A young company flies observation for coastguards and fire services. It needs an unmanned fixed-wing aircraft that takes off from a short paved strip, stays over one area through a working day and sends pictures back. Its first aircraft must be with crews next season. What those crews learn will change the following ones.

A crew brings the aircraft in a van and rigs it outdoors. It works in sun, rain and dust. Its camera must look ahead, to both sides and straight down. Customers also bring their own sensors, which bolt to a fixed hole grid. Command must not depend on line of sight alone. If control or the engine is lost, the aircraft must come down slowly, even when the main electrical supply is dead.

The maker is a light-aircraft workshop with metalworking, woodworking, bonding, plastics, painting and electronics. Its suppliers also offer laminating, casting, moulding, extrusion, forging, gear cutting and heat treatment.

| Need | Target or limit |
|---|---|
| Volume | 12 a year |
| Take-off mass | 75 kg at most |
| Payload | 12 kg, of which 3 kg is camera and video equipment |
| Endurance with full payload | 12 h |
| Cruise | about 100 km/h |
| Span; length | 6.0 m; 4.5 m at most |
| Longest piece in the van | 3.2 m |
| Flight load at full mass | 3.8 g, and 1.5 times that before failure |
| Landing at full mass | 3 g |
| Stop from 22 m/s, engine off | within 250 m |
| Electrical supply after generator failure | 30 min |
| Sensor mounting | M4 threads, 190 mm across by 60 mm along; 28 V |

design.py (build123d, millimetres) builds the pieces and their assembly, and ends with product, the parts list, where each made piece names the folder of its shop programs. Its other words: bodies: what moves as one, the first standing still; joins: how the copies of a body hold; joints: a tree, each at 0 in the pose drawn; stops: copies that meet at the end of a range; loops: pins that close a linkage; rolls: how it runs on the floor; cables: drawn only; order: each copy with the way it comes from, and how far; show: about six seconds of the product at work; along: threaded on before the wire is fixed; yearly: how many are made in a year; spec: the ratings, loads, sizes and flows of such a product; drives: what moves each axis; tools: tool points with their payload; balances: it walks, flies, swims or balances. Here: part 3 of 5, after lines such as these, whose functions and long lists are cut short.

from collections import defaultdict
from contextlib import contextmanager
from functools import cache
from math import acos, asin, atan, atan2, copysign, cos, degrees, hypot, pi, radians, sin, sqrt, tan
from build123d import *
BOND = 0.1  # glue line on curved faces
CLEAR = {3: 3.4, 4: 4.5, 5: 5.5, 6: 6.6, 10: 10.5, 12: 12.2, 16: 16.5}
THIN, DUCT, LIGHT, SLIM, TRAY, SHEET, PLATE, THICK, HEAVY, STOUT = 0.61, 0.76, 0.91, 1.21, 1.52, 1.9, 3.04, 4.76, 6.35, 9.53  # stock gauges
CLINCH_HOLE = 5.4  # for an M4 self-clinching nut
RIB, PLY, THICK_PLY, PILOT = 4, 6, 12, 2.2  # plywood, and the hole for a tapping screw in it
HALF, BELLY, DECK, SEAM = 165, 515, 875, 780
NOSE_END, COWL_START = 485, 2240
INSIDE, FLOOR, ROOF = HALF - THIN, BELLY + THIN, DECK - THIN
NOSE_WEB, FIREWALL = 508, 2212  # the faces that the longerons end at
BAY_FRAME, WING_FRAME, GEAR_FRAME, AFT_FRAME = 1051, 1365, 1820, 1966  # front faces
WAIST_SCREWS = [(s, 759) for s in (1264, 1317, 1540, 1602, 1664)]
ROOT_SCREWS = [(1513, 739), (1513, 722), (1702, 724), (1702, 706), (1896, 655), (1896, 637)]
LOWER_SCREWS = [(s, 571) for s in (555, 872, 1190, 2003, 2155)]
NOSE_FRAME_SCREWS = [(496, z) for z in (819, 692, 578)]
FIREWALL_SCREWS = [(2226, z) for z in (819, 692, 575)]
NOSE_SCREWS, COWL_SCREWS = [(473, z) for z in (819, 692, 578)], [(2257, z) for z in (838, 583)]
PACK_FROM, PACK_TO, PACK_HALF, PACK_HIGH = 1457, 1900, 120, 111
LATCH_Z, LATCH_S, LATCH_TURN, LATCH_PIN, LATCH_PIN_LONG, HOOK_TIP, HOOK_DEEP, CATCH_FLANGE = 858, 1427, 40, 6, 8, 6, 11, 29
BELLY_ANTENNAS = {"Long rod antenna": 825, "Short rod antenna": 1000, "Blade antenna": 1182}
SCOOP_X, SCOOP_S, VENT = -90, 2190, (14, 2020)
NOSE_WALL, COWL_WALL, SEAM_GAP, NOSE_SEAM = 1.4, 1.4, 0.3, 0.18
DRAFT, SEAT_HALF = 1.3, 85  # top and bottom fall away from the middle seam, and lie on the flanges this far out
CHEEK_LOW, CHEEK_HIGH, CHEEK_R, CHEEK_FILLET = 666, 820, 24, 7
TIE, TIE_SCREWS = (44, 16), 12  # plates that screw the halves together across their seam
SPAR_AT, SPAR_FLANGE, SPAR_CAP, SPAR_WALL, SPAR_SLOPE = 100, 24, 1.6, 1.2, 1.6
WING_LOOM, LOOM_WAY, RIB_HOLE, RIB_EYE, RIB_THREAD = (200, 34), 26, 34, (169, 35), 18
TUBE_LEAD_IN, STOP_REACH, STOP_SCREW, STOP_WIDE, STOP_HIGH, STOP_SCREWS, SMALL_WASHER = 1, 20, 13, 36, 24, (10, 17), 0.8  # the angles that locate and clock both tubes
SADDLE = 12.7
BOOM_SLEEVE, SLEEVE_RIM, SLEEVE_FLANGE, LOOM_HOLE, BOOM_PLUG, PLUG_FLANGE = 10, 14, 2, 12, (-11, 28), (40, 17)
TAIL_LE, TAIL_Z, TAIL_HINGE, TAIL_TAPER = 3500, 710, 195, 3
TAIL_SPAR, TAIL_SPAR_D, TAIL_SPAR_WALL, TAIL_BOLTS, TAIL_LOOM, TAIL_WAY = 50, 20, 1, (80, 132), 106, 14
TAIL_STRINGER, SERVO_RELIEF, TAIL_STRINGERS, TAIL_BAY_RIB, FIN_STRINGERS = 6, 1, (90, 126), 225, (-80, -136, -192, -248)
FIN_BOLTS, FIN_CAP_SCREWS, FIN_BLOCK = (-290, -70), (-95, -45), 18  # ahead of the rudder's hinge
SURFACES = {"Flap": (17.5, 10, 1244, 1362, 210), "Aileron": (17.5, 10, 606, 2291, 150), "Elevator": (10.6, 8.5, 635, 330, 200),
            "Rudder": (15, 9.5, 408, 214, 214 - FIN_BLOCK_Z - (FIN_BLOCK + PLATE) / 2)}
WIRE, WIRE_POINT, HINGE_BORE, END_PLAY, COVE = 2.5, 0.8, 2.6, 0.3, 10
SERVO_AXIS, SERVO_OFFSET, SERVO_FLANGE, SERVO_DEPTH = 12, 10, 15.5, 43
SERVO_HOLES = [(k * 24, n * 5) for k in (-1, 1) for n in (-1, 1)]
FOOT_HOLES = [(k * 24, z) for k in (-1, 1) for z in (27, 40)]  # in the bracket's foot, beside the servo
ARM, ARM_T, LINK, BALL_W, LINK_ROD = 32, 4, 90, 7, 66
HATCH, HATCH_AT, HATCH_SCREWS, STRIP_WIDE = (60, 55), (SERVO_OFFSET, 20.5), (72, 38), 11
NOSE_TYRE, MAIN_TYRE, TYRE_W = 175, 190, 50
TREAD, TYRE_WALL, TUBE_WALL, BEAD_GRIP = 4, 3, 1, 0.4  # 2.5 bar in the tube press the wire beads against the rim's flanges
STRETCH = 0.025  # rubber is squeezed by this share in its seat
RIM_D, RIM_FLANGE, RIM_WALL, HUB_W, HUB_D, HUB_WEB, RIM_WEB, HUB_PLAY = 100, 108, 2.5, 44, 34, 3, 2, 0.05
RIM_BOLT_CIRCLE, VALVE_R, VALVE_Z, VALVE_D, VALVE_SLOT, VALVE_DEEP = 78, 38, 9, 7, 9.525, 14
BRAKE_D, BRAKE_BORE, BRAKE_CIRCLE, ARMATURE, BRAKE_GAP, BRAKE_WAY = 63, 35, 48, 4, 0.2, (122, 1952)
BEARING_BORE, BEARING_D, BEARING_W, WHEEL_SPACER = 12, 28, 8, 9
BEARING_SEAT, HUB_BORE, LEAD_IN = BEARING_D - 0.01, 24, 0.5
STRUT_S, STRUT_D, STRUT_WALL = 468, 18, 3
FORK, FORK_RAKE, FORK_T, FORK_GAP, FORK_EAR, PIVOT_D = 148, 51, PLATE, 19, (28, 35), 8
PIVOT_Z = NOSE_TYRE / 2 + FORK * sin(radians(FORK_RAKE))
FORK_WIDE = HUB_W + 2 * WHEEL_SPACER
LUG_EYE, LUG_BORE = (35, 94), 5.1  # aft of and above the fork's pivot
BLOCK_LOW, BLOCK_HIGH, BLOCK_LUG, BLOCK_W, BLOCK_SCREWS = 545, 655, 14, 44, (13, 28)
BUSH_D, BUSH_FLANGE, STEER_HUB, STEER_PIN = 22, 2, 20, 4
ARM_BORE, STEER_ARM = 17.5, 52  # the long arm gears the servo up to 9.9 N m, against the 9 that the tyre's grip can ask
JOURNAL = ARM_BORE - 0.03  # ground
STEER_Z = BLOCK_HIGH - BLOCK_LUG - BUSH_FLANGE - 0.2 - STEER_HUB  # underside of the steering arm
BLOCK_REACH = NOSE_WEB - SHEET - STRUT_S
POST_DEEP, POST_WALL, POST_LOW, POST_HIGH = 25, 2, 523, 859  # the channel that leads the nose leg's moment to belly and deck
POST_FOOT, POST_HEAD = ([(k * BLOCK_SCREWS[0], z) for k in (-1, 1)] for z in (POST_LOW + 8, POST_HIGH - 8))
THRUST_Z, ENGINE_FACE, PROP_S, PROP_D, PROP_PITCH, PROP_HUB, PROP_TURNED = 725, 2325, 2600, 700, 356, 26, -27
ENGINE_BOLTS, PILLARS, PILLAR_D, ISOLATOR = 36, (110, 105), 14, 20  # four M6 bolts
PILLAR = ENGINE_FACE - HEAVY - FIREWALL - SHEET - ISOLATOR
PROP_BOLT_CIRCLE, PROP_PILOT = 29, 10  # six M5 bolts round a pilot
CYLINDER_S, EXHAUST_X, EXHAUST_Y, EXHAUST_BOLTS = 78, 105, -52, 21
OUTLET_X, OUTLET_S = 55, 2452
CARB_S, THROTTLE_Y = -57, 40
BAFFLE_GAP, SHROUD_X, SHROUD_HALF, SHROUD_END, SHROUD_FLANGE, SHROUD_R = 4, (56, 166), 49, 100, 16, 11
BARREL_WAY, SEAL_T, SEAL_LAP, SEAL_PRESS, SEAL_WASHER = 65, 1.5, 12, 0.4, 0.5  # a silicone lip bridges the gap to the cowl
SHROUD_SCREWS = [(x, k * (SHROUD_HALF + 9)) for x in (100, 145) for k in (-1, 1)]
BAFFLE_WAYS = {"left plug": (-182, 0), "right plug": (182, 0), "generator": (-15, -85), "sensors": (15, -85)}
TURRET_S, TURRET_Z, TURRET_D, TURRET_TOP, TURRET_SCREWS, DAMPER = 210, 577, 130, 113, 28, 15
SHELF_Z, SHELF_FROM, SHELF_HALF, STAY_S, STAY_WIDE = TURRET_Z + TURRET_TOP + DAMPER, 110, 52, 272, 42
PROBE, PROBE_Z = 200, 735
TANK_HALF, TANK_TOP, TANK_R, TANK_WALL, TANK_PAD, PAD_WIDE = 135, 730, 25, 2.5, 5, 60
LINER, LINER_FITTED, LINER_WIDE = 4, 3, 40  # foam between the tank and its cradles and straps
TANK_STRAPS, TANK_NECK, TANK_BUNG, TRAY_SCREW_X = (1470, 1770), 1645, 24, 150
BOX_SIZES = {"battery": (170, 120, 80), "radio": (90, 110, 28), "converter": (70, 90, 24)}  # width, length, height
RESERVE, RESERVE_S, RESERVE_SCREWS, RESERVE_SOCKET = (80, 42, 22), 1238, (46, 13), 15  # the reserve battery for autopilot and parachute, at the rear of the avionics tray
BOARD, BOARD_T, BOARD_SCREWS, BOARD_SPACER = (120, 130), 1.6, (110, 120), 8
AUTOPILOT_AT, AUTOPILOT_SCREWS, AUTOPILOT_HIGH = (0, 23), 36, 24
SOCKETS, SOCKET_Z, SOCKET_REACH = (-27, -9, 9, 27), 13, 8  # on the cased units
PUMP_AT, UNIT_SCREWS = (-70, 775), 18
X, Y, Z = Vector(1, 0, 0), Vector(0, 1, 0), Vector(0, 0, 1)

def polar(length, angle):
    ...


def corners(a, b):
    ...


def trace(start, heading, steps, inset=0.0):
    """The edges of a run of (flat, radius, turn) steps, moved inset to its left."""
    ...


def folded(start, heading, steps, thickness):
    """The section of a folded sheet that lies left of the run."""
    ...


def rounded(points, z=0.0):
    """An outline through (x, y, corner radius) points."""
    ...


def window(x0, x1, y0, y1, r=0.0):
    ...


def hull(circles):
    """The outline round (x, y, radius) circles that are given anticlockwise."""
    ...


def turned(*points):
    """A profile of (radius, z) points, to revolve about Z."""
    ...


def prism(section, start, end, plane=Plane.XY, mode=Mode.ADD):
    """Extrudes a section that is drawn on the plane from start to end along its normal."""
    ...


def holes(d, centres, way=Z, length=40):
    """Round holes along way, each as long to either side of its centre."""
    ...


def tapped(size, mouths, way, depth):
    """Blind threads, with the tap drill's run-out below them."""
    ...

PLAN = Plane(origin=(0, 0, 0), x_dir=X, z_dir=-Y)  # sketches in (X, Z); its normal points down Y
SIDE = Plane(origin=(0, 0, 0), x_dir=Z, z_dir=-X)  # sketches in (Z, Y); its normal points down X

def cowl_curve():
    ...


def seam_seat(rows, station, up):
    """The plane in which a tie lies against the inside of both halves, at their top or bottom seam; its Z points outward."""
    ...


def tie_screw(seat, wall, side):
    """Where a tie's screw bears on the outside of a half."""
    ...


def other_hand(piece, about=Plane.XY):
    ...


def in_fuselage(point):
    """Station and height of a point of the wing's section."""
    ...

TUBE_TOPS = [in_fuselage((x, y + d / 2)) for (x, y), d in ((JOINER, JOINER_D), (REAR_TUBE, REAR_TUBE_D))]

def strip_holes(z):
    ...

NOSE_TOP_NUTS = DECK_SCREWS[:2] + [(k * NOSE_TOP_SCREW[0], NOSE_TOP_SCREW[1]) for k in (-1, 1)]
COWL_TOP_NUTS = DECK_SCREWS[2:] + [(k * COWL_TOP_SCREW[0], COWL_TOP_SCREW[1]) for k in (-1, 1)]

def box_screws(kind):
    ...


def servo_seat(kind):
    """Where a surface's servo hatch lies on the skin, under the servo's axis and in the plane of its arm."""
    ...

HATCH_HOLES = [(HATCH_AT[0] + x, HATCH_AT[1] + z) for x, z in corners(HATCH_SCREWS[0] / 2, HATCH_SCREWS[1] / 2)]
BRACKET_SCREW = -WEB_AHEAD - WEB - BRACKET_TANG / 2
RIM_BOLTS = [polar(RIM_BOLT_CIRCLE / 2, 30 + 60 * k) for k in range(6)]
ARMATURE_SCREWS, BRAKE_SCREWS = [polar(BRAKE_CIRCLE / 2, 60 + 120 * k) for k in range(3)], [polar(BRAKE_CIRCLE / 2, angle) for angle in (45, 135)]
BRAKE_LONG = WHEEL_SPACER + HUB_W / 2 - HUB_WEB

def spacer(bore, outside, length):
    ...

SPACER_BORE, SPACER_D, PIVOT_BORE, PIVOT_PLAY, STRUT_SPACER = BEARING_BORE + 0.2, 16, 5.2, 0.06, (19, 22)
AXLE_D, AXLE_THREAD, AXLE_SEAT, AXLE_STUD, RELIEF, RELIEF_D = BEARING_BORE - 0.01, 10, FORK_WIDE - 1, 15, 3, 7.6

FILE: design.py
AXLE_COLLAR, COLLAR_LONG, COLLAR_FLATS, ROOT_THREAD, ROOT_SHANK, ROOT_RELIEF, ROOT_RELIEF_D, ROOT_STUD, WASHER = 24, 6, 21, 12, 6.5, 3.5, 9.4, 26.5, 2.5


@cache
def make_main_axle():
    """From the collar's inner face outward; of quenched and tempered bar. A plain shank takes the bending; held by its flats, its M12 nut gets 70 N m."""
    r, bolt, root, neck = AXLE_D / 2, AXLE_THREAD / 2, ROOT_THREAD / 2, ROOT_SHANK + ROOT_RELIEF
    inner = [(root, 0), (root, ROOT_SHANK), (ROOT_RELIEF_D / 2, ROOT_SHANK), (ROOT_RELIEF_D / 2, neck), (root, neck), (root, ROOT_STUD - 1), (root - 1, ROOT_STUD), (0, ROOT_STUD)]
    outer = [(RELIEF_D / 2, 0), (RELIEF_D / 2, RELIEF), (bolt, RELIEF), (bolt, AXLE_STUD - 1), (bolt - 1, AXLE_STUD), (0, AXLE_STUD)]
    with BuildPart() as axle:
        revolve(turned(*((x, -z) for x, z in inner[::-1]), (AXLE_COLLAR / 2, 0), (AXLE_COLLAR / 2, COLLAR_LONG), (SPACER_D / 2, COLLAR_LONG), (SPACER_D / 2, WHEEL_SPACER),
                       (r, WHEEL_SPACER), (r, AXLE_SEAT - LEAD_IN), (r - LEAD_IN, AXLE_SEAT), *((x, AXLE_SEAT + z) for x, z in outer)), Axis.Z)
        for k in (-1, 1):
            prism(window(k * COLLAR_FLATS / 2, k * AXLE_COLLAR, -AXLE_COLLAR, AXLE_COLLAR), 0, COLLAR_LONG, mode=Mode.SUBTRACT)
    return axle.part


NOSE_AXLE, END_THREAD = FORK_WIDE - 0.2, 16  # the screws draw the spacers and inner rings tight


def tapped_bar(d, length):
    with BuildPart() as bar:
        Cylinder(d / 2, length)
        chamfer(bar.edges().filter_by(GeomType.CIRCLE), LEAD_IN)
        for k in (-1, 1):
            tapped(6, [(0, 0, k * length / 2)], Z * -k, END_THREAD)
    return bar.part


@cache
def make_nose_axle():
    return tapped_bar(AXLE_D, NOSE_AXLE)


STRUT_FOOT, JOURNAL_FROM, STRUT_TOP = -12, BLOCK_LOW - 3 - PIVOT_Z, BLOCK_HIGH + 4 - PIVOT_Z  # from the fork's pivot
STEER_PIN_Z = STEER_HUB - 8


@cache
def make_nose_strut():  # of quenched and tempered tube
    with BuildPart() as strut:
        with BuildSketch(Plane.XY.offset(STRUT_FOOT)):
            Circle(STRUT_D / 2)
            Circle(STRUT_D / 2 - STRUT_WALL, mode=Mode.SUBTRACT)
        extrude(amount=STRUT_TOP - STRUT_FOOT)
        revolve(turned((JOURNAL / 2, JOURNAL_FROM), (STRUT_D, JOURNAL_FROM), (STRUT_D, STRUT_TOP), (JOURNAL / 2, STRUT_TOP)), Axis.Z, mode=Mode.SUBTRACT)
        holes(PIVOT_D, [(0, 0, 0)], X)
        holes(STEER_PIN, [(0, 0, STEER_Z + STEER_PIN_Z - PIVOT_Z)], X)
    return strut.part


@cache
def make_damper_lug():
    with BuildPart() as lug:
        with BuildSketch():
            add(hull([(0, LUG_EYE[1] + 28, 4), (0, LUG_EYE[1] - 14, 4), (*LUG_EYE, 7)]))
            add(window(STRUT_D / 2, 99, 0, 199), mode=Mode.INTERSECT)
        extrude(amount=THICK / 2, both=True)
        holes(LUG_BORE, [LUG_EYE])
    return lug.part


@cache
def make_left_fork_plate():
    """X runs from the pivot to the axle; the plate steps out round the tyre."""
    bend, knee, top, waist = FORK_T + 0.2, 42, 30, -14
    step = (FORK_WIDE - FORK_GAP) / 2
    slant = (step - (2 * bend + FORK_T) * (1 - cos(pi / 4))) / sin(pi / 4)
    joggle = ((knee, FORK_GAP / 2), 0, [(0, bend + FORK_T, 45), (slant, bend, -45)])
    out = (trace(*joggle)[-1] @ 1).X
    with BuildPart() as plate:
        prism(Face(rounded([(-17, waist, 10), (knee, waist, 0), (knee, top, 0), (FORK_EAR[0] + 2, FORK_EAR[1] + 15, 8)])), FORK_GAP / 2, FORK_GAP / 2 + FORK_T)
        prism(folded(*joggle, FORK_T), -top, -waist, PLAN)
        prism(Face(rounded([(out, waist, 0), (FORK + 12, -11, 9), (FORK + 12, 10, 9), (out, top, 0)])), FORK_WIDE / 2, FORK_WIDE / 2 + FORK_T)
        holes(CLEAR[5], [(0, 0), FORK_EAR], Z, 99)
        holes(CLEAR[6], [(FORK, 0)], Z, 99)
    return plate.part


@cache
def make_right_fork_plate():
    return other_hand(make_left_fork_plate())


@cache
def make_pivot_sleeve():
    return spacer(PIVOT_BORE, PIVOT_D - PIVOT_PLAY, FORK_GAP)


BLOCK_HALF = (BLOCK_HIGH - BLOCK_LOW) / 2
BLOCK_BACK, BLOCK_FRONT, BLOCK_R, COLLAR_D = 12, 17, 9, 28
BUSH_BORE, BUSH_SEAT, UNDERCUT = JOURNAL + 0.09, BUSH_D + 0.04, (0.3, 1.1)  # the bore closes by 0.03 when the bush is pressed in


@cache
def make_steering_block():
    """About the strut's axis, with its back toward -Y."""
    with BuildPart() as block:
        prism(window(-BLOCK_W / 2, BLOCK_W / 2, -BLOCK_REACH, BLOCK_FRONT), -BLOCK_HALF, BLOCK_HALF)
        prism(window(BLOCK_BACK - BLOCK_REACH, 40, BLOCK_LUG - BLOCK_HALF, BLOCK_HALF - BLOCK_LUG, BLOCK_R), -BLOCK_W, BLOCK_W, Plane.YZ, Mode.SUBTRACT)
        holes(BUSH_D, [(0, 0, 0)], Z, 3 * BLOCK_HALF)
        holes(5, [(x, -BLOCK_REACH, z) for x, z in corners(*BLOCK_SCREWS)], Y, 30)
    return block.part


@cache
def make_steering_bush():
    bore, seat, rim, (deep, wide) = BUSH_BORE / 2, BUSH_SEAT / 2, COLLAR_D / 2, UNDERCUT
    with BuildPart() as bush:
        revolve(turned((bore, LEAD_IN - BLOCK_LUG), (bore + LEAD_IN, -BLOCK_LUG), (seat - LEAD_IN, -BLOCK_LUG), (seat, LEAD_IN - BLOCK_LUG), (seat, -wide), (seat - deep, -wide), (seat - deep, 0),
                       (rim, 0), (rim, BUSH_FLANGE), (bore + LEAD_IN, BUSH_FLANGE), (bore, BUSH_FLANGE - LEAD_IN)), Axis.Z)
    return bush.part


STEER_SPACER = STEER_Z - BLOCK_LOW - BLOCK_LUG - BUSH_FLANGE


@cache
def make_strut_spacer():
    return spacer(*STRUT_SPACER, STEER_SPACER)


STEER_SKEW = degrees(asin((BLOCK_REACH - SERVO_AXIS) / hypot(LINK, STEER_ARM - ARM)) + atan((STEER_ARM - ARM) / LINK))  # the link's slant to the nose frame
STEER_TIP = polar(STEER_ARM, 90 - STEER_SKEW)


@cache
def make_steering_arm():
    with BuildPart() as arm:
        with BuildSketch():
            add(hull([(0, 0, COLLAR_D / 2), (STEER_TIP.X, STEER_TIP.Y, 5)]))
        extrude(amount=ARM_T)
        with BuildSketch():
            Circle(COLLAR_D / 2)
        extrude(amount=STEER_HUB)
        holes(ARM_BORE, [(0, 0)], Z, 3 * STEER_HUB)
        holes(3, [STEER_TIP])
        holes(STEER_PIN, [(0, 0, STEER_PIN_Z)], X)
    return arm.part


# ---------------------------------------------------------------- engine mount


@cache
def make_engine_plate():
    x, y = PILLARS
    with BuildPart() as plate:
        with BuildSketch():
            add(window(-52, 52, -58, 52, 8))
            for k, n in corners(1, 1):
                add(hull([(k * ENGINE_BOLTS, n * ENGINE_BOLTS, 18), (k * x, n * y, 11)]))
            add(window(-24, 24, -24, 99, 12), mode=Mode.SUBTRACT)
        extrude(amount=HEAVY / 2, both=True)
        holes(CLEAR[6], corners(x, y) + corners(ENGINE_BOLTS, ENGINE_BOLTS))
    return plate.part


@cache
def make_engine_pillar():
    return tapped_bar(PILLAR_D, PILLAR)


def cowl_row():
    """The cowl's inside at the baffle, about the crankshaft: half width, bottom, top, their radii, and the cheek's reach, bottom and top."""
    _, half, low, high, r_low, r_high, cheek = min(cowl_curve(), key=lambda row: abs(row[0] - ENGINE_FACE))
    return half, low - THRUST_Z, high - THRUST_Z, r_low, r_high, cheek, CHEEK_LOW - THRUST_Z, CHEEK_HIGH - THRUST_Z


def baffle_outline(gap):
    (half, low, high, r_low, r_high, cheek, under, over), fall = cowl_row(), gap + 2
    side = [(half - gap, low + fall, r_low - gap), (half - gap, under + fall, CHEEK_FILLET + gap), (cheek - gap, under + fall + 2, CHEEK_R - gap),
            (cheek - gap, over - fall - 2, CHEEK_R - gap), (half - gap, over - fall, CHEEK_FILLET + gap), (half - gap, high - fall, r_high - gap)]
    return Face(rounded([(k * x, y, r) for k in (1, -1) for x, y, r in side[::k]]))


def seal_screws():
    (half, low, high, _, _, cheek, under, over), gap = cowl_row(), BAFFLE_GAP + SEAL_LAP / 2
    side = [*((x, y) for x in (40, 115) for y in (low + gap + 2, high - gap - 2)), *((half - gap, y) for y in (low + 50, under - 20, over + 12)),
            *((cheek - 42, y) for y in (under + gap + 3, over - gap - 3)), (cheek - gap, (under + over) / 2)]
    return [(k * x, y) for x, y in side for k in (-1, 1)]


@cache
def make_cooling_baffle():  # lies on the engine plate, clear of the cowl by the engine's shake
    with BuildPart() as baffle:
        with BuildSketch():
            add(baffle_outline(BAFFLE_GAP))
            RectangleRounded(94, 94, 9, mode=Mode.SUBTRACT)
            for k in (-1, 1):
                add(window(k * (SHROUD_X[0] + 2), k * (SHROUD_X[1] - 4), 3 - SHROUD_HALF, SHROUD_HALF - 3, 8), mode=Mode.SUBTRACT)
        extrude(amount=DUCT)
        holes(CLEAR[6], corners(*PILLARS))
        holes(CLEAR[3], [(k * x, y) for x, y in SHROUD_SCREWS for k in (-1, 1)] + seal_screws())
        holes(LOOM_HOLE, BAFFLE_WAYS.values())
    return baffle.part


@cache
def make_baffle_seal():  # lies on the baffle's front, so that the air presses its lip against the cowl
    (half, low, high, r_low, r_high, cheek, under, over), press = cowl_row(), SEAL_PRESS
    ridge, eave = ((half * SEAT_HALF / INSIDE - x) * tan(radians(DRAFT)) + press for x in (0, half))
    side = [(0, low - ridge, 0), (half + press, low - eave, r_low), (half + press, under - press, CHEEK_FILLET), (cheek + press, under + 4 - press, CHEEK_R),
            (cheek + press, over - 4 + press, CHEEK_R), (half + press, over + press, CHEEK_FILLET), (half + press, high + eave, r_high), (0, high + ridge, 0)]
    with BuildPart() as seal:
        with BuildSketch():
            add(Face(rounded([*side, *((-x, y, r) for x, y, r in side[-2:0:-1])])))
            add(baffle_outline(BAFFLE_GAP + SEAL_LAP), mode=Mode.SUBTRACT)
        extrude(amount=SEAL_T)
        holes(CLEAR[3], seal_screws())
    return seal.part


@cache
def make_right_shroud():  # a duct that is shut all round the fins, notched for barrel, exhaust and spark plug
    bend, (inner, outer), reach = 2 * DUCT, SHROUD_X, SHROUD_HALF + SHROUD_FLANGE
    wall, side, barrel = outer - inner - 2 * SHROUD_R, SHROUD_HALF - SHROUD_R, BARREL_WAY / 2
    run = [*((flat, SHROUD_R, 90) for flat in (side - SEAM_GAP, wall, 2 * side, wall)), (side - SEAM_GAP, 0, 0)]
    with BuildPart() as shroud:
        prism(folded((inner, -SEAM_GAP), -90, run, DUCT), DUCT + SEAM_GAP, SHROUD_END)
        prism(window(inner + SHROUD_R + 1, outer - SHROUD_R - 1, -reach, reach), 0, DUCT + bend + 1, mode=Mode.SUBTRACT)
        flange = folded((DUCT, reach), -90, [(SHROUD_FLANGE + DUCT - bend, bend, 90), (10, 0, 0)], DUCT)
        mirror(extrude(SIDE.offset(-inner - SHROUD_R - 2) * flange, amount=wall - 4, dir=X), about=Plane.XZ)
        prism(window(EXHAUST_X - 20, EXHAUST_X + 20, CYLINDER_S - 31, SHROUD_END + 20, 6), SHROUD_HALF - 3, SHROUD_HALF + 3, PLAN, Mode.SUBTRACT)
        prism(window(-12, 12, CYLINDER_S - 12, SHROUD_END + 20, 11), outer - 3, outer + 3, Plane.YZ, Mode.SUBTRACT)
        prism(window(-barrel, barrel, CYLINDER_S - barrel, SHROUD_END + BARREL_WAY, barrel - 1), inner - 3, inner + 3, Plane.YZ, Mode.SUBTRACT)
        holes(CLEAR[3], SHROUD_SCREWS, Z, 8)
    return shroud.part


@cache
def make_left_shroud():
    return other_hand(make_right_shroud(), Plane.YZ)


PROP_BOLTS = [polar(PROP_BOLT_CIRCLE / 2, 60 * k) for k in range(6)]


@cache
def make_pressure_plate():
    with BuildPart() as plate:
        Cylinder(24, THICK)
        holes(CLEAR[10], [(0, 0)])
        holes(CLEAR[5], PROP_BOLTS)
    return plate.part


# ---------------------------------------------------------------- bought parts

HEADS = {"ISO7380": {3: (5.7, 1.65, 2), 4: (7.6, 2.2, 2.5), 5: (9.5, 2.75, 3), 6: (10.5, 3.3, 4)}, "ISO4762": {3: (5.5, 3, 2.5), 4: (7, 4, 3), 5: (8.5, 5, 4), 6: (10, 6, 5)}}
NUTS = {"ISO10511 M3": (3, 5.5, 4), "ISO10511 M4": (4, 7, 5), "ISO7040 M12": (12, 18, 14.4), "ISO7040 M5": (5, 8, 6.2), "ISO7040 M6": (6, 10, 7), "ISO7040 M10": (10, 16, 11.4), "ISO4035 M10": (10, 16, 5), "ISO4035 M16x1.5": (16, 24, 8)}


@cache
def make_screw(standard, size, length):
    across, high, key = HEADS[standard][size]
    with BuildPart() as screw:
        crown = [(across / 2, high * 0.2), (across * 0.38, high * 0.68), (key * 0.62, high)] if standard == "ISO7380" else [(across / 2, high)]
        revolve(turned((0, -length), (size / 2, -length), (size / 2, 0), (across / 2, 0), *crown, (0, high)), Axis.Z)
        with BuildSketch(Plane.XY.offset(high)):
            RegularPolygon(key / 2, 6, major_radius=False)
        extrude(amount=-high * 0.55, mode=Mode.SUBTRACT)
    return screw.part


@cache
def make_tapping_screw():
    with BuildPart() as screw:
        revolve(turned((0, -19), (0.3, -19), (1.45, -16.7), (1.45, 0), (2.75, 0), (2.75, 1.4), (1.8, 2.4), (0, 2.4)), Axis.Z)
    return screw.part


@cache
def make_nut(name):
    size, flats, high = NUTS[name]
    with BuildPart() as nut:
        with BuildSketch():
            RegularPolygon(flats / 2, 6, major_radius=False)
            Circle(size / 2, mode=Mode.SUBTRACT)
        extrude(amount=high)
    return nut.part


def pin(d, first, last):
    with BuildPart() as part:
        revolve(turned((0, first), (d / 2, first), (d / 2, last), (0, last)), Axis.Z)
    return part.part


@cache
def make_steering_pin():
    return pin(STEER_PIN, 0, 28)


@cache
def make_damper_pin():
    return pin(5, 0, 12)


@cache
def make_link_rod():
    return pin(3, -LINK_ROD, 0)


def revolved(*points):
    with BuildPart() as part:
        revolve(turned(*points), Axis.Z)
    return part.part


@cache
def make_washer(bore, outside, thick):
    return revolved((bore / 2, 0), (outside / 2, 0), (outside / 2, thick), (bore / 2, thick))


@cache
def make_inner_ring():
    r = BEARING_BORE / 2
    return revolved((r, 0.3), (r + 0.3, 0), (8.55, 0), (8.55, BEARING_W), (r + 0.3, BEARING_W), (r, BEARING_W - 0.3))


@cache
def make_outer_ring():
    r = BEARING_D / 2
    return revolved((8.6, 0), (r - 0.3, 0), (r, 0.3), (r, BEARING_W - 0.3), (r - 0.3, BEARING_W), (8.6, BEARING_W))


def tyre(d):
    """Drawn as one with its inner tube and bent valve."""
    bead, r, shoulder = HUB_W / 2 - RIM_WALL, d / 2, RIM_FLANGE / 2 + 6
    outside = [((RIM_D - BEAD_GRIP) / 2, bead, 0), (RIM_FLANGE / 2 + 0.5, bead, 0), (shoulder, TYRE_W / 2, 6), (r, TYRE_W / 2, 21)]
    air = [(RIM_D / 2 + TUBE_WALL, bead - TREAD, 0), (RIM_FLANGE / 2 + 1.5, bead - TREAD, 0), (shoulder + 2, TYRE_W / 2 - TYRE_WALL, 4), (r - TREAD, TYRE_W / 2 - TYRE_WALL, 18)]
    with BuildPart() as part:
        for side, mode in ((outside, Mode.ADD), (air, Mode.SUBTRACT)):
            revolve(Plane.XZ * Face(rounded([*((x, -z, q) for x, z, q in side), *side[::-1]])), Axis.Z, mode=mode)
        with Locations(Plane((VALVE_R, 0, VALVE_Z), z_dir=X)):
            Cylinder(VALVE_D / 2 - 0.5, RIM_D / 2 + TUBE_WALL / 2 - VALVE_R, align=(Align.CENTER, Align.CENTER, Align.MIN))
        with Locations((VALVE_R, 0, VALVE_Z - VALVE_D / 2)):
            Cylinder(VALVE_D / 2, HUB_W / 2 - VALVE_Z, align=(Align.CENTER, Align.CENTER, Align.MIN))
    return part.part


def brake_ring(first, last, size, screws, deep):
    with BuildPart() as ring:
        revolve(turned((BRAKE_BORE / 2, first), (BRAKE_D / 2, first), (BRAKE_D / 2, last), (BRAKE_BORE / 2, last)), Axis.Z)
        holes(size, [p + Z * first for p in screws], Z, 2 * deep)
    return ring.part


@cache
def make_brake_magnet():  # from the bow's face outward, inside the rim
    return brake_ring(0, BRAKE_LONG - ARMATURE - BRAKE_GAP, 4, BRAKE_SCREWS, 10)


@cache
def make_brake_armature():  # on the hub's web
    return brake_ring(-ARMATURE, 0, 3, ARMATURE_SCREWS, ARMATURE)


@cache
def make_nose_tyre():
    return tyre(NOSE_TYRE)


@cache
def make_main_tyre():
    return tyre(MAIN_TYRE)


FORK_EYE = Vector(FORK_EAR).rotate(Axis.Z, -FORK_RAKE)
DAMPER_LINE = Vector(LUG_EYE) - FORK_EYE


@cache
def make_damper_body():
    """From its eye along X."""
    with BuildPart() as body:
        Cylinder(7, FORK_GAP - 0.4)
        prism(Face(Wire.make_circle(8)), 5, 54, Plane.YZ)
        holes(8.05, [(38, 0, 0)], X, 52)
        holes(PIVOT_D, [(0, 0)])
    return body.part


@cache
def make_damper_rod():
    """From its clevis along -X."""
    with BuildPart() as rod:
        prism(window(-17, 6, -5.5, 5.5, 4), -6, 6)
        prism(Face(Wire.make_circle(4)), 30 - DAMPER_LINE.length, -15, Plane.YZ)
        prism(window(-14, 9, -9, 9), -THICK / 2 - 0.2, THICK / 2 + 0.2, mode=Mode.SUBTRACT)
        holes(5, [(0, 0)])
    return rod.part


@cache
def make_bump_stop():  # on the rod, under its clevis
    return revolved((4, 0), (7, 0), (7, 8), (6, 11.6), (4, 11.6))


@cache
def make_servo():
    """About its output axis; the arm turns in the plane z = 0."""
    with BuildPart() as case:
        prism(window(SERVO_OFFSET - 20, SERVO_OFFSET + 20, -10, 10, 1.5), 5, SERVO_DEPTH)
        prism(window(SERVO_OFFSET - 27.5, SERVO_OFFSET + 27.5, -9.5, 9.5, 1.5), SERVO_FLANGE - 2.5, SERVO_FLANGE)
        prism(Face(Wire.make_circle(7)), 3, 5)
        holes(CLEAR[3], [(SERVO_OFFSET + x, y, SERVO_FLANGE) for x, y in SERVO_HOLES])
        holes(6.05, [(0, 0, 5)], Z, 12)
    return case.part


def lever(shaft, first, last):
    with BuildPart() as arm:
        prism(hull([(0, 0, 6.5), (ARM, 0, 4)]), -ARM_T / 2, ARM_T / 2)
        prism(Face(Wire.make_circle(shaft / 2)), first, last)
        holes(3, [(ARM, 0)])
    return arm.part


@cache
def make_servo_arm():  # on a 25-tooth spline
    return lever(6, 0, 11)


@cache
def make_throttle_lever():
    return lever(8, 0, THROTTLE_Y - 10)


@cache
def make_link_eye():
    """About the ball, with its shank along X."""
    with BuildPart() as eye:
        Cylinder(4.4, 3.6)
        prism(Face(Wire.make_circle(2.7)), 3.6, 21, Plane.YZ)
        Sphere(3.02, mode=Mode.SUBTRACT)
        holes(3, [(21, 0, 0)], X, 22)
    return eye.part


@cache
def make_link_ball():
    with BuildPart() as ball:
        Sphere(3)
        Cylinder(2.2, BALL_W)
        holes(3.1, [(0, 0)])
    return ball.part


HUB_FACE = PROP_S - PROP_HUB / 2 - ENGINE_FACE
CASE_END = 200
EXHAUST_HOLES = [(k * EXHAUST_X, EXHAUST_Y, CYLINDER_S + n * EXHAUST_BOLTS) for k, n in corners(1, 1)]


@cache
def make_engine():
    """From its mounting face along the crankshaft: opposed twin with carburettor ahead and generator behind."""
    with BuildPart() as engine:
        revolve(turned((0, 0), (43, 0), (43, 120), (30, 150), (52, 152), (52, CASE_END - 4), (48, CASE_END), (0, CASE_END)), Axis.Z)
        prism(window(-46, 46, -46, 46, 9), 0, 16)
        fins = [p for k in range(9) for p in ((46, 62 + 10 * k), (46, 65 + 10 * k), (31, 65 + 10 * k), (31, 72 + 10 * k))]
        barrel = revolved((0, 30), (31, 30), (31, 62), *fins, (40, 152), (36, 162), (10, 162), (10, 186), (0, 186))
        for k in (-1, 1):
            add(Plane(origin=(0, 0, CYLINDER_S), z_dir=X * k) * barrel)
            prism(window(k * EXHAUST_X - 18, k * EXHAUST_X + 18, CYLINDER_S - 29, CYLINDER_S + 29, 6), 20, -EXHAUST_Y, PLAN)
        prism(window(-20, 20, -20, 20, 6), CARB_S - 16, 0)
        prism(Face(Wire.make_circle(24)), CARB_S - 36, CARB_S - 16)
        holes(8.05, [(0, 20, CARB_S)], Y, 20)
        holes(20.05, [(0, 0, CASE_END)], Z, 60)
        holes(20, [(k * EXHAUST_X, EXHAUST_Y, CYLINDER_S) for k in (-1, 1)], Y, 30)
        holes(6, corners(ENGINE_BOLTS, ENGINE_BOLTS), Z, 28)
        holes(5, EXHAUST_HOLES, Y, 28)
    return engine.part


@cache
def make_crankshaft():
    with BuildPart() as shaft:
        revolve(turned((0, CASE_END - 30), (10, CASE_END - 30), (10, CASE_END + 1), (16, CASE_END + 1), (16, HUB_FACE - 26), (24, HUB_FACE - 18), (24, HUB_FACE),
                       (PROP_PILOT / 2, HUB_FACE), (PROP_PILOT / 2, HUB_FACE + PROP_HUB + 8), (0, HUB_FACE + PROP_HUB + 8)), Axis.Z)
        holes(5, [p + Z * HUB_FACE for p in PROP_BOLTS], Z, 34)
    return shaft.part


@cache
def make_right_silencer():
    drop, end = -135, OUTLET_S - ENGINE_FACE
    port, into = Vector(EXHAUST_X, EXHAUST_Y - 24, CYLINDER_S), Vector(OUTLET_X + 2, drop + 4, CYLINDER_S)
    with BuildPart() as can:
        prism(window(EXHAUST_X - 18, EXHAUST_X + 18, CYLINDER_S - 29, CYLINDER_S + 29, 6), -EXHAUST_Y, 5 - EXHAUST_Y, PLAN)
        add(Pos(OUTLET_X, drop) * revolved((0, 16), (24, 16), (30, 22), (30, end + 10), (24, end + 16), (0, end + 16)))
        prism(Face(rounded([(EXHAUST_X + 12, EXHAUST_Y - 2, 0), (EXHAUST_X - 12, EXHAUST_Y - 2, 0), (EXHAUST_X - 12, EXHAUST_Y - 22, 6), (OUTLET_X - 8, drop + 12, 0),
                            (OUTLET_X + 12, drop - 4, 0), (EXHAUST_X + 12, EXHAUST_Y - 30, 24)])), CYLINDER_S - 12, CYLINDER_S + 12)
        add(Solid.make_cylinder(13, 112, Plane((OUTLET_X, drop, end), z_dir=-Y)))
        add(Pos(OUTLET_X, drop) * revolved((0, 20), (26, 20), (26, end + 12), (0, end + 12)), mode=Mode.SUBTRACT)
        holes(22, [(OUTLET_X, drop - 65, end)], Y, 120)
        holes(20, [(EXHAUST_X, EXHAUST_Y, CYLINDER_S)], Y, 56)
        holes(17, [(port + into) / 2], into - port, (into - port).length)
        holes(CLEAR[5], EXHAUST_HOLES[2:], Y, 12)
    return can.part


@cache
def make_left_silencer():
    return other_hand(make_right_silencer(), Plane.YZ)


@cache
def make_propeller():
    blade = [(16, 30, 16), (50, 42, 15), (100, 54, 9), (160, 58, 7), (220, 52, 5.5), (280, 41, 4), (325, 28, 2.6), (PROP_D / 2, 12, 1.4)]  # radius, chord, thickness
    with BuildPart() as propeller:
        sections = []
        for r, chord, thick in blade:
            twist = min(degrees(atan(PROP_PITCH / (2 * pi * r))), r * 0.5)
            edge = [(chord * u, thick * v) for u, v in ((0.5, 0.06), (0.1, -0.2), (-0.3, -0.5), (-0.5, 0), (-0.3, 0.5), (0.1, 0.45), (0.5, 0.18))]
            back = Edge.make_spline([Vector(u, -v) for u, v in edge])
            sections.append(Plane.YZ.offset(r) * Rot(0, 0, twist) * Wire([back, Edge.make_line(back @ 1, back @ 0)]))
        Cylinder(29, PROP_HUB, rotation=(0, 0, 90))
        for turn in (0, 180):
            add(Solid.make_loft(sections).rotate(Axis.Z, turn))
        holes(PROP_PILOT + 0.05, [(0, 0)])
        holes(5.3, PROP_BOLTS)
    return propeller.part


@cache
def make_engine_isolator():
    return revolved((0, -12), (3, -12), (3, 0), (12.5, 0), (12.5, 2), (11, ISOLATOR / 2), (12.5, ISOLATOR - 2), (12.5, ISOLATOR), (3, ISOLATOR), (3, ISOLATOR + 12), (0, ISOLATOR + 12))


@cache
def make_turret_damper():
    return revolved((0, -6), (2, -6), (2, 0), (7.5, 0), (7.5, DAMPER), (2, DAMPER), (2, DAMPER - 8), (0, DAMPER - 8))


PAN_FACE, CHEEK = TURRET_TOP - 25, 45


@cache
def make_turret_base():
    with BuildPart() as base:
        revolve(turned((15.05, PAN_FACE), (54, PAN_FACE), (54, TURRET_TOP), (9, TURRET_TOP), (9, TURRET_TOP + 10), (0, TURRET_TOP + 10), (0, PAN_FACE + 10), (15.05, PAN_FACE + 10)), Axis.Z)
        holes(4, [(x, y, TURRET_TOP) for x, y in corners(TURRET_SCREWS, TURRET_SCREWS)], Z, 16)
    return base.part


@cache
def make_turret_fork():
    r = TURRET_D / 2
    with BuildPart() as fork:
        Sphere(r, arc_size2=0, align=(Align.CENTER, Align.CENTER, Align.MAX))
        revolve(turned((0, 0), (r, 0), (r, PAN_FACE - 0.5), (15, PAN_FACE - 0.5), (15, PAN_FACE + 10), (0, PAN_FACE + 10)), Axis.Z)
        prism(window(-r - 9, r + 9, -r - 9, r + 1), -CHEEK, CHEEK, Plane.YZ, Mode.SUBTRACT)
        holes(20.05, [(0, 0, 0)], X, 2 * CHEEK + 16)
    return fork.part


@cache
def make_turret_ball():
    r = TURRET_D / 2
    with BuildPart() as ball:
        Sphere(r, rotation=(0, 90, 0))
        Box(2 * CHEEK - 1, 3 * r, 3 * r, mode=Mode.INTERSECT)
        Cylinder(10, 2 * CHEEK + 16, rotation=(0, 90, 0))
        holes(38, [(-15, r, 4)], Y, 24)  # daylight and thermal windows
        holes(24, [(22, r, -4)], Y, 24)
    return ball.part


def fitting(size, reach, *outside):
    """A round bulkhead fitting: its stud points down through the wall."""
    return revolved((0, -reach), (size / 2, -reach), (size / 2, 0), *outside, (0, outside[-1][1]))


STUD, BIG_STUD = 12, 14


@cache
def make_whip_antenna():
    return fitting(10, STUD, (7, 0), (7, 8), (4.5, 20), (3, 22), (2.5, 125), (3.2, 126), (3.2, 135))


@cache
def make_gnss_antenna():
    return fitting(10, STUD, (35, 0), (35, 10), (31, 15), (20, 17))


@cache
def make_satellite_antenna():
    with BuildPart() as antenna:
        with BuildSketch():
            RectangleRounded(64, 130, 14)
        extrude(amount=18)
        fillet(antenna.edges().group_by(Axis.Z)[-1], 6)
        prism(Face(Wire.make_circle(5)), -STUD, 0)
    return antenna.part


@cache
def make_long_rod_antenna():
    return fitting(10, STUD, (8, 0), (8, 20), (6, 60), (2, 205))


@cache
def make_short_rod_antenna():
    return fitting(10, STUD, (7, 0), (7, 10), (3, 16), (2.5, 130))


@cache
def make_blade_antenna():
    with BuildPart() as antenna:
        with BuildSketch():
            Ellipse(11, 32)
        extrude(amount=4)
        prism(Face(rounded([(-22, 3, 0), (22, 3, 0), (21, 120, 8), (-21, 120, 8)])), -3.5, 3.5, Plane.YZ)
        prism(Face(Wire.make_circle(5)), -STUD, 0)
    return antenna.part


@cache
def make_static_port():
    return fitting(10, STUD, (21, 0), (21, 2), (19, 3))


@cache
def make_filler_valve():
    return fitting(10, STUD, (17, 0), (17, 5), (12, 6), (12, 12))


@cache
def make_vent_nipple():
    return fitting(10, STUD, (8, 0), (8, 3), (3, 3), (3, 24))


@cache
def make_tip_light():
    return fitting(10, STUD, (13, 0), (13, 4), (11, 10), (6, 14))


@cache
def make_stop_button():
    return fitting(16, BIG_STUD, (12.5, 0), (12.5, 3), (9, 3), (9, 7), (11, 7), (10, 11))


@cache
def make_ground_socket():
    return fitting(16, BIG_STUD, (17, 0), (17, 7), (15, 9))


@cache
def make_wing_plug():  # its cable leaves the back sideways
    return revolved((0, -BIG_STUD - 10), (6.5, -BIG_STUD - 10), (6.5, -BIG_STUD), (8, -BIG_STUD), (8, 0), (11, 0), (11, 3), (9, 3), (9, 11), (0, 11))


@cache
def make_payload_socket():
    return fitting(16, BIG_STUD, (11, 0), (11, 3), (9, 3), (9, 11))

@cache
def make_pitot_probe():
    return fitting(10, STUD, (8, 0), (8, 6), (5, 6), (5, SHELF_FROM + PROBE - 8), (2, SHELF_FROM + PROBE))


@cache
def make_tank_fitting():
    seat = TANK_BUNG / 2 * (1 + STRETCH)
    return revolved((0, -202), (4, -202), (4, -12), (seat - 1, -12), (seat + 2, -6), (seat + 2, -TANK_WALL), (seat, -TANK_WALL), (seat, 0), (19, 0), (19, 16), (0, 16))


@cache
def make_tank_liner():
    with BuildPart() as liner:
        for grow, mode in ((LINER, Mode.ADD), (0, Mode.SUBTRACT)):
            prism(window(-TANK_HALF - grow, TANK_HALF + grow, FLOOR + TANK_PAD - grow, TANK_TOP + grow, TANK_R + grow), -LINER_WIDE / 2, LINER_WIDE / 2, mode=mode)
    return liner.part


@cache
def make_grommet():
    return revolved((7, -2), (13.5, -2), (13.5, 0), (11, 0), (11, SHEET), (13.5, SHEET), (13.5, SHEET + 2), (7, SHEET + 2))


@cache
def make_small_grommet():
    r = LOOM_HOLE / 2
    return revolved((4.6, 1), (r + 1.4, 1), (r + 1.4, 0), (r, 0), (r, -SPAR_WALL), (r + 1.4, -SPAR_WALL), (r + 1.4, -SPAR_WALL - 1), (4.6, -SPAR_WALL - 1))


@cache
def make_cable_bush():
    r = TAIL_WAY / 2
    return revolved((4.5, 1), (r + 1.5, 1), (r + 1.5, 0), (r, 0), (r, -6), (4.5, -6))


@cache
def make_boom_plug():
    """Drawn mated. The socket's flange lies under the wing; the boom's half is drawn out on its slack and pushed home by hand before the boom is raised."""
    (first, last), r = BOOM_PLUG, (LOOM_HOLE - BOND) / 2
    with BuildPart() as plug:
        revolve(turned((0, first), (r - 1, first), (r - 1, SADDLE), (r, SADDLE), (r, last), (0, last)), Axis.Z)
        with BuildSketch(Plane.XY.offset(SADDLE)):
            SlotOverall(*PLUG_FLANGE)
        extrude(amount=-1.5)
    return plug.part


@cache
def make_clinch_nut():
    return revolved((2, -0.9), (CLINCH_HOLE / 2, -0.9), (CLINCH_HOLE / 2, 0), (3.95, 0), (3.95, 2), (2, 2))


@cache
def make_board_spacer():
    return revolved((1.6, 0), (3, 0), (3, BOARD_SPACER), (1.6, BOARD_SPACER))


@cache
def make_box(kind):
    """A cased unit on a foot with four holes; its sockets face aft, toward -Y."""
    width, length, high = BOX_SIZES[kind]
    with BuildPart() as box:
        with BuildSketch():
            RectangleRounded(width, length + 24, 4)
        extrude(amount=2)
        with BuildSketch():
            RectangleRounded(width, length, 4)
        extrude(amount=high)
        if kind != "battery":
            with Locations((0, 0, high)), GridLocations(10, 1, width // 10 - 2, 1):
                Box(5, length + 2, 10, mode=Mode.SUBTRACT)
        with Locations(*((x, -length / 2, SOCKET_Z) for x in (SOCKETS[1:3] if kind == "converter" else SOCKETS))):
            Cylinder(5.5, 2 * SOCKET_REACH, rotation=(90, 0, 0))
        holes(CLEAR[3], box_screws(kind))
    return box.part


@cache
def make_autopilot():
    with BuildPart() as autopilot:
        with BuildSketch() as outline:
            Rectangle(48, 48)
            chamfer(outline.vertices(), 4)
        extrude(amount=AUTOPILOT_HIGH)
        chamfer(autopilot.edges().group_by(Axis.Z)[-1], 2)
        prism(window(-2, 2, -20, 20), -BOARD_SPACER, 0)  # its 40-pole stacking connector
        holes(3, corners(AUTOPILOT_SCREWS / 2, AUTOPILOT_SCREWS / 2), Z, 18)
    return autopilot.part


def wall_unit(width, length, high):
    """A unit that two M4 screws draw against a wall."""
    with BuildPart() as unit:
        with BuildSketch():
            RectangleRounded(width, length, 5)
        extrude(amount=high)
        fillet(unit.edges().group_by(Axis.Z)[-1], 2)
        holes(4, [(k * UNIT_SCREWS, 0) for k in (-1, 1)], Z, 22)
    return unit.part


@cache
def make_generator_regulator():
    return wall_unit(80, 110, 36)


@cache
def make_ignition_unit():
    return wall_unit(66, 50, 26)


@cache
def make_fuel_pump():
    return wall_unit(80, 36, 36)


@cache
def make_reserve_battery():
    """Two cells in a case with an ear at each side; its sockets face up."""
    width, length, high = RESERVE
    with BuildPart() as box:
        for wide, tall in ((width + 24, 2), (width, high)):
            with BuildSketch():
                RectangleRounded(wide, length, 4)
            extrude(amount=tall)
        with Locations(*((k * RESERVE_SOCKET, 0, high) for k in (-1, 1))):
            Cylinder(5.5, 2 * SOCKET_REACH)
        holes(CLEAR[3], corners(*RESERVE_SCREWS))
    return box.part


@cache
def make_latch_pin():
    return make_washer(3.2, LATCH_PIN, LATCH_PIN_LONG)


@cache
def make_parachute():
    with BuildPart() as pack:
        Box(2 * PACK_HALF, PACK_TO - PACK_FROM, PACK_HIGH, align=(Align.CENTER, Align.CENTER, Align.MIN))
        fillet(pack.edges(), 18)
    return pack.part


# ---------------------------------------------------------------- where each copy goes, and in which order

places, bodies = defaultdict(list), defaultdict(list, airframe=[])
joins, joints, loops, stops, drives, order, cables = [], [], [], [], [], [], []
steps = [order]


class Frame:
    """A set of axes on one body. A mirrored frame stands for the same place on the other side of the aircraft."""

    def __init__(self, place, mirrored=False, body="airframe"):
        self.place, self.mirrored, self.body = place, mirrored, body

    def __mul__(self, place):
        return Frame(self.place * (place.location if isinstance(place, Plane) else place), self.mirrored, self.body)

    def on(self, body):
        return Frame(self.place, self.mirrored, body)

    def reflected(self, v):
        return Vector(-v.X if self.mirrored else v.X, v.Y, v.Z)

    def point(self, *at):
        return self.reflected(Plane(self.place).from_local_coords(Vector(*at)))

    def way(self, v):
        return self.point(v) - self.point(0, 0, 0)

    def put(self, name, place=Pos(), even=Z):
        """Places a copy; in a mirrored frame it is turned over across its own plane of symmetry, whose normal is even."""
        at = self * place
        places[name].append(Plane(at.point(0, 0, 0), at.way(-X if at.mirrored and even == X else X), at.way(-Z if at.mirrored and even == Z else Z)).location)
        bodies[self.body].append(f"{name}-{len(places[name])}")
        return bodies[self.body][-1]

    def stand(self, name, at, way=Z):
        """Places a round piece with its axis along way."""
        return self.put(name, Plane(Vector(at), z_dir=way), Y)

    def step(self, copies, *moves, **more):
        """One step of assembly; the moves lead from the copies' place outward."""
        moves = [self.way(Vector(move)) for move in moves]
        route = {"path": [plain(move) for move in moves]} if len(moves) > 1 else {"from": plain(moves[0].normalized()), "travel": round(moves[0].length, 1)} if moves else {}
        steps[-1].append({"put": [copies] if isinstance(copies, str) else list(copies), **route, **more})
        return copies

    def screws(self, name, heads, way, *further):
        return self.step([self.stand(name, head, way) for head in heads], way * (float(name.rpartition("x")[2].split(",")[0]) + 3), *further)

    def hinge(self, name, on, travel=None, **more):
        """A joint about this frame's Z that moves this frame's body."""
        axis = self.way(-Z if self.mirrored else Z)
        joints.append({"name": name, "type": "hinge", "on": on, "moves": self.body, "at": plain(self.point(0, 0, 0)), "axis": plain(axis), **({"range": travel} if travel else {}), **more})

    def close(self, first, second):
        loops.append({"between": [first, second], "at": plain(self.point(0, 0, 0)), "axis": plain(self.way(Z))})


def plain(v):
    return [round(c, 5) + 0.0 for c in v]


@contextmanager
def group(name):
    """What is built aside first."""
    steps.append([])
    yield "@" + name
    built = steps.pop()
    order.append({"group": name, "steps": built})


def join(copy, *others, how="glue"):
    joins.extend([copy, other, how] for other in others)
    return copy


WORLD, BODY = Frame(Pos()), Frame(Plane.XZ.location)
SIDES = {"left": -1, "right": 1}
M3, M4, M5 = "Button screw M3x6, thread lock", "Button screw M4x6, thread lock", "Cap screw M5x16, thread lock"  # tapped sheet holds 2.7 threads or more: M3 takes 0.4 N m, M4 1 N m
FAIRING_SCREW, NUT = "Fairing screw M4x6, nylon patch", "Thin nut M10"  # liquid thread lock would crack nose and cowl
SERVO_TORQUE = {"rated": 2.0, "peak": 6.1}


def bulkhead(frame, name, at, way, wall, nut=NUT, place=None, reach=16):
    """A fitting that a nut draws against a wall."""
    copy = frame.put(name, place) if place else frame.stand(name, at, way)
    frame.step(copy, way * 30)
    frame.step(frame.stand(nut, Vector(at) - way * wall, -way), way * -reach)
    return copy


def servo_on_bracket(axis, name, arm_angle, travel=None):
    """A servo with its arm, screwed to its bracket; the frame lies on the output axis, in the plane of the arm."""
    foot = axis * Pos(SERVO_OFFSET, -SERVO_AXIS)
    with group(f"{name} servo") as unit:
        axis.step(foot.put("Servo bracket", even=X))
        pair = axis.step([axis.put("Servo", even=Y), axis.on(f"{name} arm").put("Servo arm", Rot(0, 0, arm_angle), Y)], Y * 30)
        foot.screws("Cap screw M3x6, thread lock", [(x, SERVO_AXIS + y, SERVO_FLANGE - 2.5) for x, y in SERVO_HOLES], -Z)
    axis.on(f"{name} arm").hinge(f"{name} servo", axis.body, travel)
    return unit, pair


def foot_screws(axis, wall, name=M3):
    """Through the wall that a servo's bracket stands on."""
    axis.screws(name, [(SERVO_OFFSET + x, -SERVO_AXIS - wall, z) for x, z in FOOT_HOLES], -Y)


def link(axis, name, arm_angle, pivot, out):
    """The pushrod from a servo's arm to the lever that turns about pivot, with its two ball links."""
    tip = polar(ARM, arm_angle) - Z * (ARM_T + BALL_W) / 2
    first = axis * Pos(tip) * Rot(0, 0, degrees(atan2(pivot.Y, pivot.X)))
    ends = ((first, f"{name} arm"), (first * Pos(LINK, 0) * Rot(0, 0, 180), name))
    with group(f"{name} link") as unit:
        first.step(first.on(f"{name} link").stand("Link rod", ((LINK - LINK_ROD) / 2, 0, 0), -X))
        for end, body in ends:
            end.step([end.on(f"{name} link").put("Link eye"), end.on(body).put("Link ball")], X * -15)
    axis.step(unit, *out)
    for end, body in ends:
        axis.step(end.on(body).stand("Link screw M3x10, thread lock", (0, 0, -BALL_W / 2), -Z), Z * -13, *out[1:])
    first.on(f"{name} link").hinge(f"{name} link", f"{name} arm")
    ends[1][0].close(f"{name} link", name)


def control_surface(frame, kind, name, hinge, droop=0.0):
    """A skin with its ribs and horn, brought up to its brackets from behind."""
    _, wedge, length, middle, slots = SURFACES[kind]
    turned_frame = (frame * Pos(*hinge, middle) * Rot(0, 0, -droop)).on(name)
    skin_frame = turned_frame * Rot(0, 0, -wedge if kind in ("Flap", "Aileron") else 0)
    rib_name, beside = "Flap rib" if kind == "Aileron" else f"{kind} rib", (PLATE + TRAY) / 2
    with group(name) as unit:
        skin = frame.step(skin_frame.put(kind))
        ribs = []
        bays = [(slots + length / 2) / 2] if kind == "Flap" else []  # lead the hinge wire across the long bays
        for z in (beside, *(k * z for z in (slots + beside + END_PLAY, *bays, (length - TRAY) / 2) for k in (-1, 1))):
            ribs.append(join(frame.step(skin_frame.put(rib_name, Pos(0, 0, z)), Z * (copysign(length / 2 + 9, z) - z)), skin))
        join(turned_frame.step(turned_frame.put("Horn", Rot(0, 0, TAIL_TAPER if kind == "Elevator" else 0)), Y * -40), ribs[0])
    frame.step(unit, X * 60)
    return turned_frame


def servo_hatch(frame, kind, name, turned_frame, skin, thick, travel, speed, droop=0.0):
    """The wing's nut strips, the servo on its cover, and the link to the horn."""
    seat = frame * servo_seat(kind)
    axis, flat = seat * Pos(0, SERVO_AXIS), seat * PLAN
    for k in (-1, 1) if kind in ("Flap", "Aileron") else ():
        strip = flat.put("Nut strip", Pos(HATCH_AT[0] + k * HATCH_SCREWS[0] / 2, HATCH_AT[1], -thick - SHEET / 2))
        join(seat.step(strip, X * -k * 18, Y * -30), skin)
    servo, pair = servo_on_bracket(axis, name, -90 - droop)
    with group(f"{name} hatch") as hatch:
        flat.step(flat.put("Servo cover", Pos(0, 0, LIGHT / 2)))
        axis.step(servo, polar(45, 90 - droop))
        foot_screws(axis, LIGHT)
    seat.step(hatch, Y * -50)
    flat.screws(M3, [(*p, LIGHT) for p in HATCH_HOLES], Z)
    pivot = Plane(axis.place).to_local_coords(Plane(turned_frame.place).origin)
    link(axis, name, -90 - droop, pivot, [Y * -30])
    turned_frame.hinge(name, "airframe", travel)
    drives.append({"joint": name, "by": pair, **SERVO_TORQUE, "speed": speed})


def hatch_rails(frame, kind, thick, ribs):
    seat = frame * servo_seat(kind)
    rails = [(seat * PLAN).put("Hatch rail", Pos(HATCH_AT[0] + k * HATCH_SCREWS[0] / 2, HATCH_AT[1], -thick - SHEET / 2)) for k in (-1, 1)]
    return seat.step([join(rail, *ribs) for rail in rails], Y * -10)


def stringer_in(seat, name, run, ribs, deep=TAIL_STRINGER):
    strip = seat * Pos(0, -deep / 2, sum(run) / 2)
    return join(strip.step(strip.put(name, SIDE), Y * 15), *ribs)


BRACKET_SCREWS = {RIB: "Bracket screw M3x8, thread lock", FIN_BLOCK: "Bracket screw M3x25, thread lock"}  # by the plywood that they pass


def bracket_on(frame, rib, hinge, z, way, thick=RIB, first=()):
    at = frame * Pos(*hinge, z)
    join(at.step(at.put("Hinge bracket"), *first, Z * way * 12), rib)
    if thick in BRACKET_SCREWS:
        at.screws(BRACKET_SCREWS[thick], [(BRACKET_SCREW, 0, -way * (PLATE / 2 + thick))], Z * -way)


def wheel(axle, name, tyre_name):
    """Split rim, bearings and tyre about the axle frame's Z."""
    rim = axle.on(name)
    with group(name) as unit:
        hub = axle.step(rim.put("Wheel hub"))
        tyre_copy = join(axle.step(rim.put(tyre_name), Z * 70), hub, how="press")
        axle.step(rim.put("Rim half"), Z * 40)
        rim.screws("Rim screw M4x12", [p + Z * RIM_WEB for p in RIM_BOLTS], Z)
        axle.step([rim.stand("Lock nut M4", p - Z * HUB_WEB, -Z) for p in RIM_BOLTS], Z * -24)
        for k in (-1, 1):
            seat = (0, 0, k * (HUB_W / 2 - BEARING_W))
            rings = axle.step([rim.stand("Bearing outer ring", seat, Z * k), axle.stand("Bearing inner ring", seat, Z * k)], Z * k * 20)
            join(rings[0], hub, how="press")
            if k < 0:
                axle.step(axle.put("Bearing spacer"), Z * 50)
    joints.append({"name": name, "type": "hinge", "on": axle.body, "moves": name, "at": plain(axle.point(0, 0, 0)), "axis": [1, 0, 0]})
    wheels.append([name, tyre_copy])
    return unit


def in_side(x):
    return SIDE.offset(-x)


def in_plan(z):
    return PLAN.offset(-z)


def side_screws(spots, proud=0.0, name=M4):
    for k in (-1, 1):
        BODY.screws(name, [(k * (HALF + proud), z, s) for s, z in spots], X * k)


def clinch(sheet, seats, way):
    """Self-clinching nuts, pressed into the sheet's face that looks along way."""
    BODY.step([join(BODY.stand("Clinch nut M4", seat, way), sheet, how="press") for seat in seats], way * 6)


def flanged_frame(name, flanks, top):
    frame = BODY.step(BODY.put(name))
    for k in (-1, 1):
        clinch(frame, [(k * (INSIDE - SHEET), z, s) for s, z in flanks], X * -k)
    clinch(frame, [(x, ROOF - SHEET, s) for x, s in top], -Y)
    return frame


def tied_halves(name, rows, ties, wall):
    """Nose or cowl: the left half comes with the ties, and the right one is screwed to them."""
    seats = [seam_seat(rows, *tie) for tie in ties]
    with group(f"left {name} half") as left:
        BODY.step(BODY.put(f"Left {name} half"))
        for n, seat in enumerate(seats, 1):
            with group(f"{name} tie {n}") as unit:
                tie = BODY.step(BODY.put("Seam tie", seat.offset(-TRAY / 2)))
                clinch(tie, [seat.from_local_coords((k * TIE_SCREWS, 0, -TRAY)) for k in (-1, 1)], -seat.z_dir)
            BODY.step(unit, X * 30)
            BODY.screws(FAIRING_SCREW, [tie_screw(seat, wall, -1)], seat.z_dir)
    BODY.step(left, X * -230)
    BODY.step(BODY.put(f"Right {name} half"), X * 230)
    for seat in seats:
        BODY.screws(FAIRING_SCREW, [tie_screw(seat, wall, 1)], seat.z_dir)


def through_frame(frame, face, way, wall, z, *further):
    """Two screws through a wall that lies on a plywood frame's face, into a nut strip behind the frame."""
    join(BODY.step(BODY.put("Nut strip", Pos(0, z, face - way * (PLY + SHEET / 2)) * Rot(0, 0, 90)), Z * -way * 20), frame)
    BODY.screws("Button screw M3x10, thread lock", [(*p, face + way * wall) for p in strip_holes(z)], Z * way, *further)


def lay_fuselage():
    lower = BODY.step(BODY.put("Lower shell"))
    low = [join(BODY.step(BODY.put(f"{side.title()} lower longeron"), Y * 260), lower) for side in SIDES]
    rear = join(BODY.step(BODY.put("Rear shell"), Z * 300), *low)
    high = [join(BODY.step(BODY.put("Upper longeron", in_side(k * (INSIDE - SHEET / 2))), Y * 80), lower, rear) for k in (-1, 1)]
    roots = [join(BODY.step(BODY.put("Root plate", in_side(k * (INSIDE - PLATE / 2))), X * -k * 30, Y * 260), lower) for k in (-1, 1)]
    frames = {}
    for name, s, way, shell in (("Gear frame", GEAR_FRAME, 1, lower), ("Aft frame", AFT_FRAME, 1, rear), ("Wing frame", WING_FRAME, -1, lower), ("Bay frame", BAY_FRAME, -1, lower)):
        frames[name] = join(BODY.step(BODY.put(name, Pos(0, 0, s)), Z * ((COWL_START + 20 if way > 0 else NOSE_END - 20) - s)), shell)
    for root in roots:
        join(root, frames["Wing frame"], frames["Aft frame"])
    with group("nose frame") as unit:
        frames["Nose frame"] = join(flanged_frame("Nose frame", NOSE_FRAME_SCREWS + NOSE_SCREWS, NOSE_TOP_NUTS), lower)
        clinch(frames["Nose frame"], [(*p, NOSE_WEB - SHEET) for p in POST_FOOT], -Z)
        join(WORLD.step(WORLD.put("Gear post", Pos(0, -NOSE_WEB) * Rot(0, 0, 180)), Y * -20), frames["Nose frame"])
        BODY.screws(M4, [(*p, NOSE_WEB + POST_WALL) for p in POST_FOOT], Z, Z * POST_DEEP)
    BODY.step(unit, Z * -60)
    with group("firewall") as unit:
        frames["Firewall"] = join(flanged_frame("Firewall", FIREWALL_SCREWS + COWL_SCREWS, COWL_TOP_NUTS), rear)
        clinch(frames["Firewall"], [(x, FLOOR + SHEET, s) for x, s in COWL_TOP_NUTS[2:]], Y)
    BODY.step(unit, Z * 60)
    side_screws(WAIST_SCREWS + ROOT_SCREWS + LOWER_SCREWS + NOSE_FRAME_SCREWS[1:] + FIREWALL_SCREWS[1:])
    frames["longerons"] = high
    for s, z in TUBE_TOPS:
        stop = BODY * Pos(PLATE - INSIDE, z, s)
        stop.step(stop.put("Tube stop"), X * 30)
        seats = [Vector(PLATE, STOP_SCREWS[1], k * STOP_SCREWS[0]) for k in (-1, 1)]
        stop.step([stop.stand("Washer M4", seat, X) for seat in seats], X * 6)  # keep the screws' tips off the shell
        stop.screws(M4, [seat + X * SMALL_WASHER for seat in seats], X)
    for k in (-1, 1):
        bulkhead(BODY, "Wing plug", (k * HALF, *in_fuselage(WING_LOOM)[::-1]), X * k, THIN + PLATE, "Thin nut M16", reach=24)
    for name, s in BELLY_ANTENNAS.items():
        bulkhead(BODY, name, (0, BELLY, s), -Y, THIN, place=in_plan(BELLY) * Pos(0, s))
    bulkhead(BODY, "Vent nipple", (VENT[0], BELLY, VENT[1]), -Y, THIN)
    join(BODY.step(BODY.put("Belly scoop", in_plan(BELLY) * Pos(SCOOP_X, SCOOP_S)), Y * -30), rear)
    return frames
